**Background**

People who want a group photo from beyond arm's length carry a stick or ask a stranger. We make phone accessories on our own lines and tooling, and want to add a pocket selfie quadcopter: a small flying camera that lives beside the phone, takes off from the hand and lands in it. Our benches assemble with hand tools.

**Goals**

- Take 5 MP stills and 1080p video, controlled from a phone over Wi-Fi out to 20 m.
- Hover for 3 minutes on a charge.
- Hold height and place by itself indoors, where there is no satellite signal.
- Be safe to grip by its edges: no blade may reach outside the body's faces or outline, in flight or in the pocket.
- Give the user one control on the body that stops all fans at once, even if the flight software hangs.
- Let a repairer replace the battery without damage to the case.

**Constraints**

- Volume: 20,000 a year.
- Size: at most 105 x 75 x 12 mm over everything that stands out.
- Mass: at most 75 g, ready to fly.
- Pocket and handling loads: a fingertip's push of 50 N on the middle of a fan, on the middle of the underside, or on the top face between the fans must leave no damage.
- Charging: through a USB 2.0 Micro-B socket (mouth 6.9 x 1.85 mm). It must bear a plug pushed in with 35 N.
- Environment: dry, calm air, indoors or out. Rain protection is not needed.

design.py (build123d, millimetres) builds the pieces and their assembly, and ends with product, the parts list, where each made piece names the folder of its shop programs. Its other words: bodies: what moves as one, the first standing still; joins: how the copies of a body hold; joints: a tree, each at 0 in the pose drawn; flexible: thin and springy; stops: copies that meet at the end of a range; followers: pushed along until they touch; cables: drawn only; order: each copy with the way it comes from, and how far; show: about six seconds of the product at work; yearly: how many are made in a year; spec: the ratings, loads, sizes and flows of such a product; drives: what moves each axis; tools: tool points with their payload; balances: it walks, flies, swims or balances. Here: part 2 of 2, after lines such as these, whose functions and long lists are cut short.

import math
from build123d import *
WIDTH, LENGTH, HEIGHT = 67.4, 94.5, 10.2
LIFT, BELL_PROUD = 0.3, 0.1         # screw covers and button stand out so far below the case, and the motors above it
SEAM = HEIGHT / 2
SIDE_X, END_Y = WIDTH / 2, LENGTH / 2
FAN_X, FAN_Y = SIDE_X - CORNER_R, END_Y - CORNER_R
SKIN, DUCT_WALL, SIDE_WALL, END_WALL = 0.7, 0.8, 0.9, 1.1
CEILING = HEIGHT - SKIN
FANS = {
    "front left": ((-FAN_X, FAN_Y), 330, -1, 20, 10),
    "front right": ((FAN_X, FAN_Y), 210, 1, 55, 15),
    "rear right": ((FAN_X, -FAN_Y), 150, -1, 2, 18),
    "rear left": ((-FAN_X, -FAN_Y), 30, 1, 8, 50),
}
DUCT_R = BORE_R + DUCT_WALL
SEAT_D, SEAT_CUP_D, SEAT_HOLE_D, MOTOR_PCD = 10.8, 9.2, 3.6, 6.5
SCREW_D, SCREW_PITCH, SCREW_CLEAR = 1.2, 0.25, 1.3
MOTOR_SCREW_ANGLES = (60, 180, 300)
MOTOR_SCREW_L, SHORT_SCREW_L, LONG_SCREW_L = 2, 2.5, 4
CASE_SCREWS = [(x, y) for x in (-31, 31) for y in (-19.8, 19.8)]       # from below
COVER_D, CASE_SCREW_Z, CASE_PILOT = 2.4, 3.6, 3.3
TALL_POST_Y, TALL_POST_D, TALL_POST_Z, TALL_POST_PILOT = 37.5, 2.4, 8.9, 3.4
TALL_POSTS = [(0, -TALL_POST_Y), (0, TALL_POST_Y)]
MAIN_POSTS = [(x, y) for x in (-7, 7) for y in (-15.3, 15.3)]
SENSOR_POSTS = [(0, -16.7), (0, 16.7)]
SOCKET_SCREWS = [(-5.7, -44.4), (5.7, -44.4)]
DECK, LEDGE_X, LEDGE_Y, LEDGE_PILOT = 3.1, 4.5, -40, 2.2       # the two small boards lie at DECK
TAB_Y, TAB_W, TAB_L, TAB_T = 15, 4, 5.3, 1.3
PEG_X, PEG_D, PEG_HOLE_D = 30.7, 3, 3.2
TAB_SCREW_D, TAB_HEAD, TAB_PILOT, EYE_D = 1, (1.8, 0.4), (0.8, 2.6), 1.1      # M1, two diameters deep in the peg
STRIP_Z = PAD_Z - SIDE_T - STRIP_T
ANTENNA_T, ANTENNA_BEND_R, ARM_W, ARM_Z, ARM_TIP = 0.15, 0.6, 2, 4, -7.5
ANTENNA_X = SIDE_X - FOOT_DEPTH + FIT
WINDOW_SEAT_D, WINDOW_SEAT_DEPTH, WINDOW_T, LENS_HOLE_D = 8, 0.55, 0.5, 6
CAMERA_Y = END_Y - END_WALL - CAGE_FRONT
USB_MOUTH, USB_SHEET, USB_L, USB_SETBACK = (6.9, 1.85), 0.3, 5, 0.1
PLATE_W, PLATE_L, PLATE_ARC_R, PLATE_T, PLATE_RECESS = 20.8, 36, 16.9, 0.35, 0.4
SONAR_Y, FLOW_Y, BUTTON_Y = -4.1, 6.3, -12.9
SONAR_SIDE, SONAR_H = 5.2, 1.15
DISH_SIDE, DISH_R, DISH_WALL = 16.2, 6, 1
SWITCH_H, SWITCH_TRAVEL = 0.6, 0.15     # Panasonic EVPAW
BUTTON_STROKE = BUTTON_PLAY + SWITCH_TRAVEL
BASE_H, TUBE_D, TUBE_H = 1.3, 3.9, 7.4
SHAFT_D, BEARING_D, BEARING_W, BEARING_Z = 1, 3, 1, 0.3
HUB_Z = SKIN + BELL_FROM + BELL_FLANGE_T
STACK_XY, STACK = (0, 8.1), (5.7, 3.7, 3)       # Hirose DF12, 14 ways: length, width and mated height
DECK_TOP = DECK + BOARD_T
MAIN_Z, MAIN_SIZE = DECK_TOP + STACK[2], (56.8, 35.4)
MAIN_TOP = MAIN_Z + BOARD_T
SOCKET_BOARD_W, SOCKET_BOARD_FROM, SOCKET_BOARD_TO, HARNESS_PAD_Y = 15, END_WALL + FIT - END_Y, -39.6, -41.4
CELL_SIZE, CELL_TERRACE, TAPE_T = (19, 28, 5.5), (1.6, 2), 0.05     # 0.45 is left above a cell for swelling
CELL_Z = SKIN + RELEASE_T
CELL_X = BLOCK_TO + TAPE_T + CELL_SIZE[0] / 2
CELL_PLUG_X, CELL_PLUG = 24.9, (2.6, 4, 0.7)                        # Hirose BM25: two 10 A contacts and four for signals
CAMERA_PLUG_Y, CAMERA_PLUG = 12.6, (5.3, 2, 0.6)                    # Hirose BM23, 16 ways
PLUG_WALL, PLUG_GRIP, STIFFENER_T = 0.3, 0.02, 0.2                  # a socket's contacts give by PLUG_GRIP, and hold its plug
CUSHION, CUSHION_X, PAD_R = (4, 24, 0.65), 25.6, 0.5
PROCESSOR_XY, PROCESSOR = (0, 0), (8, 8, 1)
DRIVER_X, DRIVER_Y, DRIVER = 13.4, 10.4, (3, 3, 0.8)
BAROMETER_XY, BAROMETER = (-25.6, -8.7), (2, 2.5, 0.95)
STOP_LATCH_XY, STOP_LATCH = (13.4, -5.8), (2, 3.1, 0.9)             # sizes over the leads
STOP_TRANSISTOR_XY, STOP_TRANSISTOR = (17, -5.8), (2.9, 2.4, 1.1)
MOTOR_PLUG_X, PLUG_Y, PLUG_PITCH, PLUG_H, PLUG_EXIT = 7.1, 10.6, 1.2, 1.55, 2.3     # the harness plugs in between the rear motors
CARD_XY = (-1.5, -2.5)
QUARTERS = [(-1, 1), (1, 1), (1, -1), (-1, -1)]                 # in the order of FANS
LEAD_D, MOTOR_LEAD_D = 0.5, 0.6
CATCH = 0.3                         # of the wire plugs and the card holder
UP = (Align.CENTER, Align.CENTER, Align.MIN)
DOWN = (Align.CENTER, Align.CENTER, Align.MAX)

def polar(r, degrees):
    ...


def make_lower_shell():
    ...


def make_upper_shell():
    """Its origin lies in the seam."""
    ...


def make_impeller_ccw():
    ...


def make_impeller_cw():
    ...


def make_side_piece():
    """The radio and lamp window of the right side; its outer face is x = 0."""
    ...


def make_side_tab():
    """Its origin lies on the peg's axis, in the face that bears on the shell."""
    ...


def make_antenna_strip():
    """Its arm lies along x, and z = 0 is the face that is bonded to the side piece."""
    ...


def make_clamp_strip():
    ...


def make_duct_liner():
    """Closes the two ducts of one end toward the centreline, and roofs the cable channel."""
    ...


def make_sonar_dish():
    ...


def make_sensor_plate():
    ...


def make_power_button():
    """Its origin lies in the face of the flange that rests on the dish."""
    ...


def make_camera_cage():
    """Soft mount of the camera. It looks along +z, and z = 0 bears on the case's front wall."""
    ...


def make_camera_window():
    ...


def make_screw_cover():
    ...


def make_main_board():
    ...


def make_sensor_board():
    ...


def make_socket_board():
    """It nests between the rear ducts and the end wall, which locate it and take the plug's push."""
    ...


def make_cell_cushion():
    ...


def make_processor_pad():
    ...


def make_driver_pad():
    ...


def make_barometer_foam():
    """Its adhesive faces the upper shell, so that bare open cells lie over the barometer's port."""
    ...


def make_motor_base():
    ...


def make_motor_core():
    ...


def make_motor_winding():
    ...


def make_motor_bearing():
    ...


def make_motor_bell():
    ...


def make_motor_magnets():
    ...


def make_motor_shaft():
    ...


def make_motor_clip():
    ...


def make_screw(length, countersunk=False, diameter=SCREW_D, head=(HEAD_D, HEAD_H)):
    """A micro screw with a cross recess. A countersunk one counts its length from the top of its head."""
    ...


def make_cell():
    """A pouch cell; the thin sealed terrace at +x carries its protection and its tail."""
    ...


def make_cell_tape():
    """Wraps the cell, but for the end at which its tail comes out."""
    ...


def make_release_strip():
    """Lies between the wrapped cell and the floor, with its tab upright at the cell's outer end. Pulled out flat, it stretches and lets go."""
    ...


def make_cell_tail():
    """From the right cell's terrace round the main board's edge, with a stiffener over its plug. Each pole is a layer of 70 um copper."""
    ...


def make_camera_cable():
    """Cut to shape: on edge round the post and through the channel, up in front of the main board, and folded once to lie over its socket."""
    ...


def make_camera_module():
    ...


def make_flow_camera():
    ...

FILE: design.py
def make_sonar():
    with BuildPart() as p:
        Box(SONAR_SIDE, SONAR_SIDE, SONAR_H, align=DOWN)
        chamfer(p.edges().filter_by(Axis.Z), 0.3)
        with BuildSketch(Plane.XY.offset(-SONAR_H)):    # eight sound slits
            with PolarLocations(SONAR_SIDE / 2 - 0.5, 4):
                with GridLocations(1, 2.2, 1, 2):
                    Rectangle(0.3, 1.3)
        extrude(amount=0.4, mode=Mode.SUBTRACT)
    return p.part


def make_switch_body():
    with BuildPart() as p:
        Box(3, 2, SWITCH_H - SWITCH_TRAVEL, align=DOWN)
        with Locations((0, 0, -0.1)):
            Cylinder(0.55, SWITCH_H, align=DOWN, mode=Mode.SUBTRACT)
    return p.part


def make_switch_plunger():
    with BuildPart() as p:
        with Locations((0, 0, -SWITCH_H)):
            Cylinder(0.5, SWITCH_H - SWITCH_TRAVEL - 0.1, align=UP)
    return p.part


def usb_section(grow):
    """The Micro-B mouth, wide side up, standing on the board."""
    width, high = USB_MOUTH[0] + 2 * grow, USB_MOUTH[1] + 2 * grow
    with BuildSketch(Plane.XZ) as s:
        with Locations((0, USB_SHEET - grow)):
            Rectangle(width, high, align=(Align.CENTER, Align.MIN))
        chamfer(s.vertices().group_by(Axis.Y)[0], 0.75 + 0.6 * grow)
        fillet(s.vertices(), 0.25 + grow)
    return s.sketch


def make_usb_shell():
    with BuildPart() as p:
        extrude(usb_section(USB_SHEET), USB_L, dir=(0, 1, 0))
        extrude(usb_section(0), USB_L, dir=(0, 1, 0), mode=Mode.SUBTRACT)
    return p.part


def make_usb_insulator():
    with BuildPart() as p:
        extrude(Pos(Y=3.5) * usb_section(0), USB_L - 3.5, dir=(0, 1, 0))
        with Locations((0, 0.8, USB_SHEET + 0.95)):
            Box(5, 2.7, 0.6, align=(Align.CENTER, Align.MIN, Align.MIN))
    return p.part


def make_usb_contacts():
    with BuildPart() as p:
        with Locations((0, 0.7, USB_SHEET + 1.1)):
            Box(2.9, 0.1, 0.3, align=(Align.CENTER, Align.MIN, Align.MIN))
    return p.part


def make_chip(size):
    with BuildPart() as p:
        Box(*size, align=UP)
    return p.part


def plug_plan(ways):
    """A flat wire plug, keyed by one cut corner; its leads leave toward +y."""
    with BuildSketch() as s:
        with Locations((0, PLUG_EXIT)):
            Rectangle(ways * PLUG_PITCH + 0.6, 3.8, align=(Align.CENTER, Align.MAX))
        chamfer(s.vertices().group_by(Axis.Y)[0].sort_by(Axis.X)[0], 0.6)
    return s.sketch


def make_wire_socket(ways):
    with BuildPart() as p:
        Box(ways * PLUG_PITCH + 1.8, 4.6, PLUG_H - 0.15, align=UP)
        extrude(Pos(Z=0.25) * plug_plan(ways), PLUG_H, mode=Mode.SUBTRACT)
        with Locations((0, 0, 0.25)):       # windows for the plug's catches
            Box(ways * PLUG_PITCH + 1.8, 1.4, 0.6, align=UP, mode=Mode.SUBTRACT)
    return p.part


def make_wire_plug(ways):
    side = ways * PLUG_PITCH / 2 + 0.3
    with BuildPart() as p:
        extrude(Pos(Z=0.25) * plug_plan(ways), PLUG_H - 0.25)
        with BuildSketch(Plane.XZ):
            Polygon((side, 0.25), (side + CATCH, 0.85), (-side - CATCH, 0.85), (-side, 0.25), align=None)
        extrude(amount=0.6, both=True)
    return p.part


def stack_plan(size, grip=0):
    """The plug of a board-to-board connector, keyed by one cut corner."""
    with BuildSketch() as s:
        Rectangle(size[0] - 2 * PLUG_WALL, size[1] - 2 * PLUG_WALL + grip)
        chamfer(s.vertices().group_by(Axis.Y)[0].sort_by(Axis.X)[0], PLUG_WALL)
    return s.sketch


def make_stack_socket(size):
    """size: length, width and mated height."""
    with BuildPart() as p:
        Box(*size[:2], 0.8 * size[2], align=UP)
        extrude(Pos(Z=0.3 * size[2]) * stack_plan(size), size[2], mode=Mode.SUBTRACT)
    return p.part


def make_stack_plug(size):
    with BuildPart() as p:
        extrude(Pos(Z=0.3 * size[2]) * stack_plan(size, PLUG_GRIP), 0.7 * size[2])
    return p.part


def make_card_holder():
    with BuildPart() as p:
        Box(12, 11.4, 1.4, align=UP)
        with Locations((0, -5.3, 0.4)):     # microSD: 11 wide, 0.7 thick
            Box(11.05, 12, 0.7, align=(Align.CENTER, Align.MIN, Align.MIN), mode=Mode.SUBTRACT)
        with Locations((5.5 + 0.1, 2.4, 0.4)):      # detent in the card's notch
            Cylinder(CATCH + 0.1, 0.7, align=UP)
    return p.part


def make_memory_card():
    with BuildPart() as p:
        with BuildSketch(Plane.XY.offset(0.4)):
            Polygon((-5.5, -5.3), (4.2, -5.3), (4.2, -0.2), (5.5, 1.1), (5.5, 2), (4.8, 2), (4.8, 3.2), (5.5, 3.9), (5.5, 9.7), (-5.5, 9.7), align=None)
        extrude(amount=0.7)
    return p.part


# ---------------------------------------------------------------- assembly
def at(x, y, z, turn=0, flip=False):
    """A place in the case: z from its underside, turned about z, upside down if flipped."""
    return Location((x, y, z + LIFT), (0, 0, turn)) * Rotation(0, 180 * flip, 0)


def facing_front(y):
    return Location((0, y, SEAM + LIFT), (-90, 0, 0))


MOTORS = [at(*xy, SKIN, strut) for xy, strut, *_ in FANS.values()]
BELLS = [at(*xy, SKIN, slot) for xy, *_, slot in FANS.values()]
DRIVERS = [(sx * DRIVER_X, sy * DRIVER_Y) for sx, sy in QUARTERS]
MOTOR_PLUGS = [at(sx * MOTOR_PLUG_X, sy * PLUG_Y, MAIN_TOP, 90 - 90 * sy) for sx, sy in QUARTERS]
SIDES = ((1, 0), (-1, 180))

if __name__ == "__main__":
    ccw, cw = make_impeller_ccw(), make_impeller_cw()
    base, core, winding, bearing = make_motor_base(), make_motor_core(), make_motor_winding(), make_motor_bearing()
    bell, magnets, shaft, clip = make_motor_bell(), make_motor_magnets(), make_motor_shaft(), make_motor_clip()
    side_piece, tab, strip, liner, cover = make_side_piece(), make_side_tab(), make_clamp_strip(), make_duct_liner(), make_screw_cover()
    motor_screw, top_screw = make_screw(MOTOR_SCREW_L, True), make_screw(LONG_SCREW_L, True)
    short_screw, long_screw, tab_screw = make_screw(SHORT_SCREW_L), make_screw(LONG_SCREW_L), make_screw(SHORT_SCREW_L, False, TAB_SCREW_D, TAB_HEAD)
    cell, tape, cushion, release = make_cell(), make_cell_tape(), make_cell_cushion(), make_release_strip()
    cell_tail, cell_socket, cell_plug = make_cell_tail(), make_stack_socket(CELL_PLUG), make_stack_plug(CELL_PLUG)
    driver, driver_pad, antenna = make_chip(DRIVER), make_driver_pad(), make_antenna_strip()
    motor_socket, motor_plug = make_wire_socket(3), make_wire_plug(3)
    usb, harness, card = at(0, USB_SETBACK - END_Y, DECK_TOP), at(0, -PLUG_Y, MAIN_TOP, 180), at(*CARD_XY, MAIN_Z, -90, True)
    assembly = Compound(children=[
        at(0, 0, 0) * make_lower_shell(),  # Lower shell-1
        at(0, 0, SEAM) * make_upper_shell(),  # Upper shell-1
        *[at(*xy, HUB_Z, blade) * cw for xy, _, sense, blade, _ in FANS.values() if sense < 0],  # Impeller CW
        *[at(*xy, HUB_Z, blade) * ccw for xy, _, sense, blade, _ in FANS.values() if sense > 0],  # Impeller CCW
        *[place * base for place in MOTORS],  # Motor base
        *[place * core for place in MOTORS],  # Motor core
        *[place * winding for place in MOTORS],  # Motor winding
        *[place * Pos(Z=z) * bearing for place in MOTORS for z in (BEARING_Z, TUBE_H - BEARING_W)],  # Motor bearing
        *[place * bell for place in BELLS],  # Motor bell
        *[place * magnets for place in BELLS],  # Motor magnets
        *[place * shaft for place in BELLS],  # Motor shaft
        *[place * clip for place in BELLS],  # Motor clip
        *[place * Location((*polar(MOTOR_PCD / 2, a), -SKIN), (180, 0, 0)) * motor_screw for place in MOTORS for a in MOTOR_SCREW_ANGLES],  # Motor screw
        *[at(side * SIDE_X, 0, 0, turn) * side_piece for side, turn in SIDES],  # Side piece
        *[at(side * PEG_X, y, HEIGHT - TAB_T, turn) * tab for side, turn in SIDES for y in (-TAB_Y, TAB_Y)],  # Side tab
        *[at(side * PEG_X, 0, STRIP_Z, 90) * strip for side, _ in SIDES],  # Clamp strip
        *[at(side * ANTENNA_X, 0, ARM_Z, turn - 90) * Rotation(90, 0, 0) * antenna for side, turn in SIDES],  # Antenna strip
        *[at(side * PEG_X, y, STRIP_Z, 0, True) * tab_screw for side, _ in SIDES for y in (-TAB_Y, TAB_Y)],  # Tab screw
        *[at(0, 0, SKIN, turn) * liner for _, turn in SIDES],  # Duct liner
        at(0, 0, PLATE_RECESS - PLATE_T) * make_sensor_plate(),  # Sensor plate-1
        at(0, 0, 0) * make_sonar_dish(),  # Sonar dish-1
        at(0, BUTTON_Y, SKIN + DISH_WALL) * make_power_button(),  # Power button-1
        at(0, 0, DECK) * make_sensor_board(),  # Sensor board-1
        at(0, SONAR_Y, DECK) * make_sonar(),  # Sonar transducer-1
        at(0, FLOW_Y, DECK) * make_flow_camera(),  # Flow camera-1
        at(0, BUTTON_Y, DECK) * make_switch_body(),  # Power switch-1
        at(0, BUTTON_Y, DECK) * make_switch_plunger(),  # Switch plunger-1
        at(*STACK_XY, DECK_TOP) * make_stack_socket(STACK),  # Sensor socket-1
        at(0, 0, DECK) * make_socket_board(),  # Socket board-1
        usb * make_usb_shell(),  # USB socket-1
        usb * make_usb_insulator(),  # USB insulator-1
        usb * make_usb_contacts(),  # USB contacts-1
        *[at(x, y, z) * short_screw for places, z in ((SENSOR_POSTS + SOCKET_SCREWS, DECK_TOP), (MAIN_POSTS, MAIN_TOP)) for x, y in places],  # Board screw
        facing_front(END_Y - END_WALL) * make_camera_cage(),  # Camera cage-1
        facing_front(CAMERA_Y) * make_camera_module(),  # Camera module-1
        at(0, 0, 0) * make_camera_cable(),  # Camera cable-1
        at(0, CAMERA_PLUG_Y, MAIN_TOP) * make_stack_plug(CAMERA_PLUG),  # Camera plug-1
        facing_front(END_Y - WINDOW_SEAT_DEPTH) * make_camera_window(),  # Camera window-1
        *[at(side * CELL_X, 0, SKIN, turn) * release for side, turn in SIDES],  # Release strip
        *[at(side * CELL_X, 0, CELL_Z, turn) * tape for side, turn in SIDES],  # Cell tape
        *[at(side * CELL_X, 0, CELL_Z + TAPE_T, turn) * cell for side, turn in SIDES],  # Cell
        *[at(side * CUSHION_X, 0, CELL_Z + 2 * TAPE_T + CELL_SIZE[2]) * cushion for side, _ in SIDES],  # Cell cushion
        *[at(0, 0, 0, turn) * cell_tail for _, turn in SIDES],  # Cell tail
        *[at(side * CELL_PLUG_X, 0, MAIN_TOP, turn) * cell_plug for side, turn in SIDES],  # Cell plug
        *[at(side * CELL_PLUG_X, 0, MAIN_TOP, turn) * cell_socket for side, turn in SIDES],  # Cell socket
        at(0, 0, MAIN_Z) * make_main_board(),  # Main board-1
        at(*PROCESSOR_XY, MAIN_TOP) * make_chip(PROCESSOR),  # Video processor-1
        at(*PROCESSOR_XY, MAIN_TOP + PROCESSOR[2]) * make_processor_pad(),  # Processor heat pad-1
        *[at(x, y, MAIN_TOP) * driver for x, y in DRIVERS],  # Motor driver
        *[at(x, y, MAIN_TOP + DRIVER[2]) * driver_pad for x, y in DRIVERS],  # Driver heat pad
        at(*BAROMETER_XY, MAIN_TOP) * make_chip(BAROMETER),  # Barometer-1
        at(*STOP_LATCH_XY, MAIN_TOP) * make_chip(STOP_LATCH),  # Stop latch-1
        at(*STOP_TRANSISTOR_XY, MAIN_TOP) * make_chip(STOP_TRANSISTOR),  # Stop transistor-1
        at(*BAROMETER_XY, CEILING, 0, True) * make_barometer_foam(),  # Barometer foam-1
        *[place * motor_socket for place in MOTOR_PLUGS],  # Motor socket
        *[place * motor_plug for place in MOTOR_PLUGS],  # Motor plug
        harness * make_wire_socket(4),  # Harness socket-1
        harness * make_wire_plug(4),  # Harness plug-1
        at(*STACK_XY, DECK_TOP) * make_stack_plug(STACK),  # Sensor plug-1
        at(0, CAMERA_PLUG_Y, MAIN_TOP) * make_stack_socket(CAMERA_PLUG),  # Camera socket-1
        card * make_card_holder(),  # Card holder-1
        card * make_memory_card(),  # Memory card-1
        *[at(x, y, CASE_SCREW_Z, 0, True) * long_screw for x, y in CASE_SCREWS],  # Case screw
        *[at(x, y, -LIFT) * cover for x, y in CASE_SCREWS],  # Screw cover
        at(*TALL_POSTS[0], HEIGHT) * top_screw,  # Rear top screw-1
        at(*TALL_POSTS[1], HEIGHT) * top_screw,  # Front top screw-1
    ])


# ---------------------------------------------------------------- wiring
def way(*points):
    """Points of a cable in the airframe: (x, y, height in the case, direction)."""
    return [["airframe", [x, y, z + LIFT], list(direction)] for x, y, z, direction in points]


def motor_lead(sx, sy, k):
    """Along the wide strut, through the liner's notch, up beside the duct and over the board to the plug. The three leads lie side by side."""
    low, high, strut = SKIN + MOTOR_LEAD_D / 2, MAIN_TOP + 0.9, FANS["front right"][1]
    close = polar(MOTOR_LEAD_D, strut + 90)
    # radius and azimuth about the front right duct, height, heading and climb, and the step from one lead to the next
    stations = [(SEAT_CUP_D / 2 - 1.8, strut, low, strut, 0, close), (DUCT_R, strut, low, strut, 0, close),
                (DUCT_R + 2.1, strut, low + 2.1, strut, 90, close), (DUCT_R + 1.6, strut + 3, SEAM + 0.6, -40, 45, polar(0.85, strut + 125)),
                (DUCT_R + 1.4, strut + 20, high, -45, 0, polar(0.85, strut + 190))]
    points = [(*tuple(Vector(FAN_X, FAN_Y) + polar(r, a) + Vector(beside) * k)[:2], z, (*polar(polar(1, climb)[0], heading), polar(1, climb)[1]))
              for r, a, z, heading, climb, beside in stations]
    points.append((MOTOR_PLUG_X + k * PLUG_PITCH, PLUG_Y + PLUG_EXIT, high, (0, -1, 0)))
    return way(*[(sx * x, sy * y, z, (sx * u, sy * v, w)) for x, y, z, (u, v, w) in points])


def harness_wire(k):
    """From under the socket board, past the rear post, through the rear channel two by two, and up over the main board's edge to the plug."""
    side, outer, back, high = math.copysign(1, k), abs(k) > 1, (0, 1, 0), MAIN_TOP + 0.9
    z, riser = SKIN + 1 + 0.6 * outer, -19.4 - 0.6 * outer
    return way((k * PLUG_PITCH, HARNESS_PAD_Y, DECK - LEAD_D / 2, back), (side * 1.5, -TALL_POST_Y, z, back), (side * 0.35, -FAN_Y - 2, z, back),
               (side * 0.3, riser - 2.2, z, back), (side * 0.3, riser, z + 2.2, (0, 0, 1)), (side * 0.3, riser, high - 2.2, (0, 0, 1)),
               (k * 0.7, riser + 2.2, high, back), (k * PLUG_PITCH, -PLUG_Y - PLUG_EXIT, high, back))


# Rails
#   VBAT 7.4 V (6.4 to 8.4), 4 A in hover, 9.5 A peak: two protected cells, each with a flexible tail and a keyed 10 A plug, in series on the main board, 10 A fuse.
#   VBUS 5 V, limited to 0.93 A: socket board, four-wire harness, step-up charger with balancing on the main board (0.58 A into the cells).
#   3.3 V 1 A: step-down from VBAT, on while the flight controller holds it or a cable is in; 2.8 V, 1.8 V and 1.1 V for the camera and the processor come from it.
# Loads
#   Each motor (2.2 A peak): its own 5 A three-phase bridge, and a speed controller that reads the bridge's phase currents and cuts a jammed fan;
#   three leads to a keyed 2.5 A plug. No brake or encoder: back-EMF.
#   Camera: its flat cable, drawn as a piece, to a 16-way plug. Sonar, flow camera and power switch: sensor board, 14-way stacking connector.
#   Antenna strips: a feed leg and a ground leg each press on pads of the main board, behind a matching network and the antenna switch.
#   Thermistors, through the cells' plugs: the left one, under the charger, to the charger; the right one to the flight controller.
#   Stop: pressing the power button presets a flip-flop, whose transistor pulls the sleep line of all four bridges low, whatever the flight controller does.
#   Only a clock edge from the flight controller's start-up program clears it, once the button is released; the program then locks that pin until the next reset.
#   Held for 4 s it also resets the flight controller, which lets go of the bridges and of the 3.3 V rail.
CABLES = [
    # AWG 28 in FEP, the size that the 2.5 A plug takes, bonded into the strut's groove
    *[{"d": MOTOR_LEAD_D, "finish": "black plastic", "through": motor_lead(sx, sy, k)} for sx, sy in QUARTERS for k in (-1, 0, 1)],
    *[{"d": LEAD_D, "finish": f"{colour} plastic", "through": harness_wire(k)}
      for k, colour in ((-1.5, "red"), (-0.5, "white"), (0.5, "green"), (1.5, "black"))],
]


# ---------------------------------------------------------------- product
def copies(name, count):
    return [f"{name}-{n + 1}" for n in range(count)]


def made(folder, material, finish):
    return {"folder": folder, "material": material, "finish": finish}


def bought(name, finish, grams, **more):
    return {"bought": name, "finish": finish, "grams": grams, **more}


def thread(male, start, end, x=0, y=0, pitch=SCREW_PITCH, diameter=SCREW_D):
    return {"male": male, "d": diameter, "pitch": pitch, "from": [x, y, start], "to": [x, y, end]}


def screw(kind, length, finish="stainless steel", start=0, pitch=-SCREW_PITCH, diameter=SCREW_D):
    """Those that roll their own thread are hardened, and that thread locks them."""
    return bought(f"{kind} M{diameter}x{length}, cross recess", finish, round(0.01 + 0.008 * length, 2),
                  material="stainless steel 420" if pitch < 0 else "stainless steel 304", threads=[thread(True, start, -length, pitch=pitch, diameter=diameter)])


def put(names, side=(0, 0, 1), travel=12):
    return {"put": [names] if isinstance(names, str) else names, "from": list(side), "travel": travel}


MOTOR = "brushless outrunner motor 10 mm 8000 rpm/V 7.4 V 16 W"
USB = "micro-USB B receptacle without flange 10118193-0002LF, 5 V 1.8 A"
SWITCH = "tactile switch EVPAW, 3 x 2 x 0.6, 3.3 N"
CAMERA = "camera module 5 MP 1080p 69 deg, 2.8 V 0.3 W, with flat cable and BM23 plug"
IMPELLERS = ["Impeller CW-1", "Impeller CCW-1", "Impeller CW-2", "Impeller CCW-2"]      # in the order of FANS
ROTORS = [[f"Motor {part}-{n}" for part in ("bell", "magnets", "shaft", "clip")] for n in (1, 2, 3, 4)]
STATORS = [[f"Motor {part}-{n}" for part in ("base", "core", "winding")] + [f"Motor bearing-{2 * n - k}" for k in (1, 0)] for n in (1, 2, 3, 4)]
BOARD_SCREWS = copies("Board screw", 8)
BELOW, FRONT = (0, 0, -1), (0, 1, 0)
MAIN_TOP_PARTS = ["Video processor-1", "Barometer-1", "Stop latch-1", "Stop transistor-1", *copies("Motor driver", 4), *copies("Motor socket", 4), *copies("Cell socket", 2), "Harness socket-1", "Camera socket-1"]
MAIN_UNDER_PARTS = ["Sensor plug-1", "Card holder-1"]
HOVER = {f"{name} fan": 1440 * fan[2] for name, fan in FANS.items()}

product = {
    "name": "Pocket selfie quadcopter",
    "yearly": 20000,
    "pieces": {
        "Lower shell": made("lower_shell", "aluminium 6061-T6", "anodised aluminium"),
        "Upper shell": made("upper_shell", "aluminium 6061-T6", "anodised aluminium"),
        "Impeller CW": made("impeller_cw", "PC", "black plastic"),
        "Impeller CCW": made("impeller_ccw", "PC", "black plastic"),
        "Side piece": made("side_piece", "PC", "#4a4a4e plastic"),
        "Side tab": made("side_tab", "PC", "#4a4a4e plastic"),
        "Antenna strip": {**made("antenna_strip", "stainless spring steel 301", "gold"), "flexible": True},
        "Clamp strip": made("clamp_strip", "stainless steel 304", "stainless steel"),
        "Duct liner": made("duct_liner", "ABS", "black plastic"),
        "Sensor plate": made("sensor_plate", "aluminium 5052-H32", "anodised aluminium"),
        "Sonar dish": made("sonar_dish", "ABS", "black plastic"),
        "Power button": made("power_button", "PC", "black plastic"),
        "Camera cage": made("camera_cage", "silicone", "black rubber"),
        "Camera window": made("camera_window", "acrylic", "clear"),
        "Screw cover": made("screw_cover", "TPU", "black rubber"),
        "Main board": made("main_board", "FR4", "black plastic"),
        "Sensor board": made("sensor_board", "FR4", "black plastic"),
        "Socket board": made("socket_board", "FR4", "black plastic"),
        "Cell cushion": made("cell_cushion", "foam", "dark grey rubber"),
        "Processor heat pad": made("processor_pad", "rubber", "#7f9bb5 rubber"),
        "Driver heat pad": made("driver_pad", "rubber", "#7f9bb5 rubber"),
        "Barometer foam": made("barometer_foam", "foam", "dark grey rubber"),
        "Motor base": bought(MOTOR, "aluminium", 0.3, threads=[thread(False, 0, BASE_H, *polar(MOTOR_PCD / 2, a)) for a in MOTOR_SCREW_ANGLES]),
        "Motor core": bought(MOTOR, "blackened steel", 0.55),
        "Motor winding": bought(MOTOR, "copper", 0.45),
        "Motor bearing": bought(MOTOR, "steel", 0.03),
        "Motor bell": bought(MOTOR, "chrome", 1.33),
        "Motor magnets": bought(MOTOR, "nickel", 0.31),
        "Motor shaft": bought(MOTOR, "steel", 0.06),
        "Motor clip": bought(MOTOR, "steel", 0.005),
        "Motor screw": screw("countersunk screw with locking patch", MOTOR_SCREW_L, start=-0.5, pitch=SCREW_PITCH),
        "Rear top screw": screw("thread-rolling countersunk screw", LONG_SCREW_L, "blackened steel", -0.5),
        "Front top screw": screw("thread-rolling countersunk screw", LONG_SCREW_L, start=-0.5),
        "Case screw": screw("thread-rolling wafer head screw", LONG_SCREW_L),
        "Board screw": screw("thread-rolling wafer head screw", SHORT_SCREW_L),
        "Tab screw": screw("thread-forming screw for plastics", SHORT_SCREW_L, pitch=-0.3, diameter=TAB_SCREW_D),
        "Cell": bought("lithium polymer pouch cell 5.5 x 19 x 28, 3.7 V 260 mAh 40C, charged at 3C, with protection and thermistor", "aluminium", 6.5),
        "Cell tail": bought("flexible battery lead 5 x 0.2, 10 A", "#b87a1e plastic", 0.04),
        "Cell plug": bought("keyed battery plug BM25-4P/2-V, 10 A", "black plastic", 0.01),
        "Cell socket": bought("battery socket BM25-4S/2-V, 10 A", "black plastic", 0.02),
        "Cell tape": bought("insulating tape 0.05, adhesive on its inner face", "#c9962b plastic", 0.09, material="PET"),
        "Release strip": bought("stretch-release adhesive strip 0.15, 10 wide, with pull tab", "white plastic", 0.03),
        "Camera module": bought(CAMERA, "black plastic", 0.36),
        "Camera cable": bought(CAMERA, "#b87a1e plastic", 0.03),
        "Camera plug": bought(CAMERA, "black plastic", 0.01),
        "Flow camera": bought("optical flow camera module, SPI, 3.3 V 0.05 W", "black plastic", 0.1),
        "Sonar transducer": bought("surface-mount ultrasonic transducer 40 kHz 5.2 x 5.2", "#e9e4d2 plastic", 0.06),
        "Power switch": bought(SWITCH, "steel", 0.02),
        "Switch plunger": bought(SWITCH, "black plastic", 0.001),
        "USB socket": bought(USB, "nickel", 0.2),
        "USB insulator": bought(USB, "black plastic", 0.04),
        "USB contacts": bought(USB, "gold", 0.001),
        "Video processor": bought("video processor with stacked memory, BGA-100, 1.1 V 0.6 W", "black plastic", 0.15),
        "Motor driver": bought("three-phase motor driver chip DRV8311H, 3 to 20 V, 5 A peak", "black plastic", 0.02),
        "Barometer": bought("barometer chip BMP280", "steel", 0.01),
        "Stop latch": bought("flip-flop with preset SN74LVC1G74DCU, 3.3 V", "black plastic", 0.01),
        "Stop transistor": bought("N-channel transistor BSS138, SOT-23", "black plastic", 0.01),
        "Motor socket": bought("board socket Pico-EZmate 3 way 2.5 A", "black plastic", 0.04),
        "Motor plug": bought("keyed wire plug Pico-EZmate 3 way 2.5 A", "white plastic", 0.03),
        "Harness socket": bought("board socket Pico-EZmate 4 way 2.5 A", "black plastic", 0.05),
        "Harness plug": bought("keyed wire plug Pico-EZmate 4 way 2.5 A", "white plastic", 0.04),
        "Sensor socket": bought("stacking socket DF12C3.0-14DS", "#d9cfb4 plastic", 0.06),
        "Sensor plug": bought("stacking plug DF12E3.0-14DP", "#d9cfb4 plastic", 0.05),
        "Camera socket": bought("board-to-board socket BM23FR0.6-16DS", "black plastic", 0.01),
        "Card holder": bought("microSD card holder with spring contacts", "steel", 0.3),
        "Memory card": bought("microSD card 4 GB", "black plastic", 0.25),
    },
    "bodies": {
        "airframe": ["Lower shell-1"],
        **{f"{name} rotor": [IMPELLERS[n], *ROTORS[n]] for n, name in enumerate(FANS)},
        "button": ["Power button-1"],
        "plunger": ["Switch plunger-1"],
    },
    "joins": [
        *[[IMPELLERS[n], ROTORS[n][0], how] for n in range(4) for how in ("press", "glue")],     # ribs centre it; a solvent-free silane adhesive, safe on polycarbonate, keeps it
        *[[name, "Lower shell-1", "press"] for name in copies("Screw cover", 4)],
        ["Sensor plate-1", "Lower shell-1", "glue"],
        ["Camera window-1", "Lower shell-1", "glue"],       # to this half only, so that the lid lifts off
        ["Camera module-1", "Camera cage-1", "press"],
        *[[f"Release strip-{n}", other, "glue"] for n in (1, 2) for other in ("Lower shell-1", f"Cell tape-{n}")],
        *[[f"Cell tape-{n}", f"{other}-{n}", "glue"] for n in (1, 2) for other in ("Cell", "Cell cushion")],
        *[[name, "Main board-1", "solder"] for name in MAIN_TOP_PARTS + MAIN_UNDER_PARTS],
        *[[name, "Sensor board-1", "solder"] for name in ("Sonar transducer-1", "Flow camera-1", "Power switch-1", "Sensor socket-1")],
        ["USB socket-1", "Socket board-1", "solder"],
        ["Barometer foam-1", "Upper shell-1", "glue"],
        *[[f"Antenna strip-{n}", f"Side piece-{n}", "glue"] for n in (1, 2)],
        *[[f"Cell tail-{n}", f"{other}-{n}", "solder"] for n in (1, 2) for other in ("Cell", "Cell plug")],
        *[[f"Cell plug-{n}", f"Cell socket-{n}", "press"] for n in (1, 2)],
        *[[f"{name} plug-1", f"{name} socket-1", "press"] for name in ("Camera", "Sensor")],
        ["Processor heat pad-1", "Video processor-1", "glue"],
        *[[f"Driver heat pad-{n}", f"Motor driver-{n}", "glue"] for n in (1, 2, 3, 4)],
        *[[f"Motor plug-{n}", f"Motor socket-{n}", "snap"] for n in (1, 2, 3, 4)],
        ["Harness plug-1", "Harness socket-1", "snap"],
        ["Memory card-1", "Card holder-1", "snap"],
    ],
    "joints": [
        *[{"name": f"{name} fan", "type": "hinge", "on": "airframe", "moves": f"{name} rotor", "at": [*fan[0], SEAM + LIFT], "axis": [0, 0, 1]}
          for name, fan in FANS.items()],
        {"name": "power button", "type": "slide", "on": "airframe", "moves": "button", "at": [0, BUTTON_Y, SKIN + LIFT], "axis": [0, 0, 1], "range": [0, BUTTON_STROKE]},
        {"name": "switch", "type": "slide", "on": "airframe", "moves": "plunger", "at": [0, BUTTON_Y, DECK + LIFT], "axis": [0, 0, 1], "range": [0, SWITCH_TRAVEL]},
    ],
    "followers": [{"joint": "switch", "between": ["Switch plunger-1", "Power button-1"], "toward": -1}],
    "stops": [
        {"joint": "power button", "at": 0, "between": ["Power button-1", "Sonar dish-1"]},
        {"joint": "power button", "at": BUTTON_STROKE, "between": ["Power button-1", "Power switch-1"]},
    ],
    # 1.19 mN m/A at 1.3 A and 2.2 A; 59,200 rpm without load. A fan lifts 16 g at about 24,000 rpm and 1.3 mN m, and 26 g at 2.1 mN m.
    "drives": [{"joint": f"{name} fan", "by": [STATORS[n][0], ROTORS[n][0]], "rated": 0.0015, "peak": 0.0026, "speed": 355200}
               for n, name in enumerate(FANS)],
    "tools": [{"on": "Camera module-1", "at": [0, END_Y, SEAM + LIFT], "payload_kg": 0}],
    "balances": True,
    "cables": CABLES,
    "order": [
        put("Lower shell-1"),
        put("Sonar dish-1", BELOW),
        put("Sensor plate-1", BELOW),
        put("Power button-1"),
        {"group": "sensor unit", "steps": [
            put("Sensor board-1"), put(["Sonar transducer-1", "Flow camera-1"], BELOW), put(["Power switch-1", "Switch plunger-1"], BELOW), put("Sensor socket-1")]},
        put("@sensor unit"),
        put(BOARD_SCREWS[:2]),
        *[step for n, name in enumerate(FANS) for step in (
            {"group": f"{name} drive", "steps": [put(STATORS[n] + ROTORS[n]), put(IMPELLERS[n])]}, put(f"@{name} drive"),
            put(copies("Motor screw", 12)[3 * n:3 * n + 3], BELOW))],
        *[step for n, (side, _) in enumerate(SIDES, 1) for step in (
            {"group": f"cell {n}", "steps": [put(f"Cell-{n}"), put(f"Cell tape-{n}", (-side, 0, 0), 25), put(f"Cell cushion-{n}"), put(f"Release strip-{n}", BELOW)]}, put(f"@cell {n}"))],
        {"group": "socket unit", "steps": [put("Socket board-1"), put(["USB socket-1", "USB insulator-1", "USB contacts-1"])]},
        put("@socket unit"),
        put(BOARD_SCREWS[2:4]),
        {"group": "main unit", "steps": [put("Main board-1"), put(MAIN_TOP_PARTS), put(MAIN_UNDER_PARTS, BELOW), put("Memory card-1", (1, 0, 0), 40)]},
        put("@main unit"),      # the pins guide it onto the sensor board's socket; every other plug goes in from above
        put(BOARD_SCREWS[4:]),
        {"group": "camera unit", "steps": [put("Camera cage-1"), put(["Camera module-1", "Camera cable-1", "Camera plug-1"], (0, -1, 0))]},
        put("@camera unit"),
        put(copies("Duct liner", 2)),
        put([*copies("Motor plug", 4), "Harness plug-1"]),
        put(["Processor heat pad-1", *copies("Driver heat pad", 4)]),
        *[step for n in (1, 2) for step in ({"group": f"cell lead {n}", "steps": [put(f"Cell tail-{n}"), put(f"Cell plug-{n}", BELOW)]}, put(f"@cell lead {n}"))],
        {"group": "lid", "steps": [      # no lead ties it to the rest
            put("Upper shell-1"), put(copies("Side tab", 4)), put("Barometer foam-1", BELOW),
            *[step for n, (side, _) in enumerate(SIDES, 1) for step in (
                {"group": f"side {n}", "steps": [put(f"Side piece-{n}"), put(f"Antenna strip-{n}", (-side, 0, 0))]}, put(f"@side {n}", BELOW),
                {"put": [f"Clamp strip-{n}"], "path": [[-side, 0, 0], [0, 0, -12]]})],
            put(copies("Tab screw", 4), BELOW)]},
        put("@lid"),
        put(["Rear top screw-1", "Front top screw-1"]),
        put(copies("Case screw", 4), BELOW),
        put(copies("Screw cover", 4), BELOW),
        put("Camera window-1", FRONT),
    ],
    "show": [
        {"move": {"power button": BUTTON_STROKE}, "seconds": 0.4},
        {"move": {"power button": 0}, "light": True, "seconds": 0.4},
        {"move": {name: turn / 4 for name, turn in HOVER.items()}, "seconds": 1.2},
        {"move": {name: 2 * turn for name, turn in HOVER.items()}, "seconds": 4, "steady": True},
    ],
    "spec": {"size": [LENGTH, WIDTH, 10.6], "grams": 61, "volts": 7.4, "watts": 38, "run_hours": 0.05,
             "loads": [{"on": "Motor bell-1", "newtons": 50, "way": [0, 0, -1]},      # a fingertip, a pinch between thumb and finger, and the USB plug going in
                       {"on": "Sonar dish-1", "newtons": 50, "way": [0, 0, 1]},
                       {"on": "Upper shell-1", "newtons": 50, "way": [0, 0, -1], "at": [CELL_X, 0, HEIGHT + LIFT]},
                       {"on": "USB socket-1", "newtons": 35, "way": [0, 1, 0]}]},
}
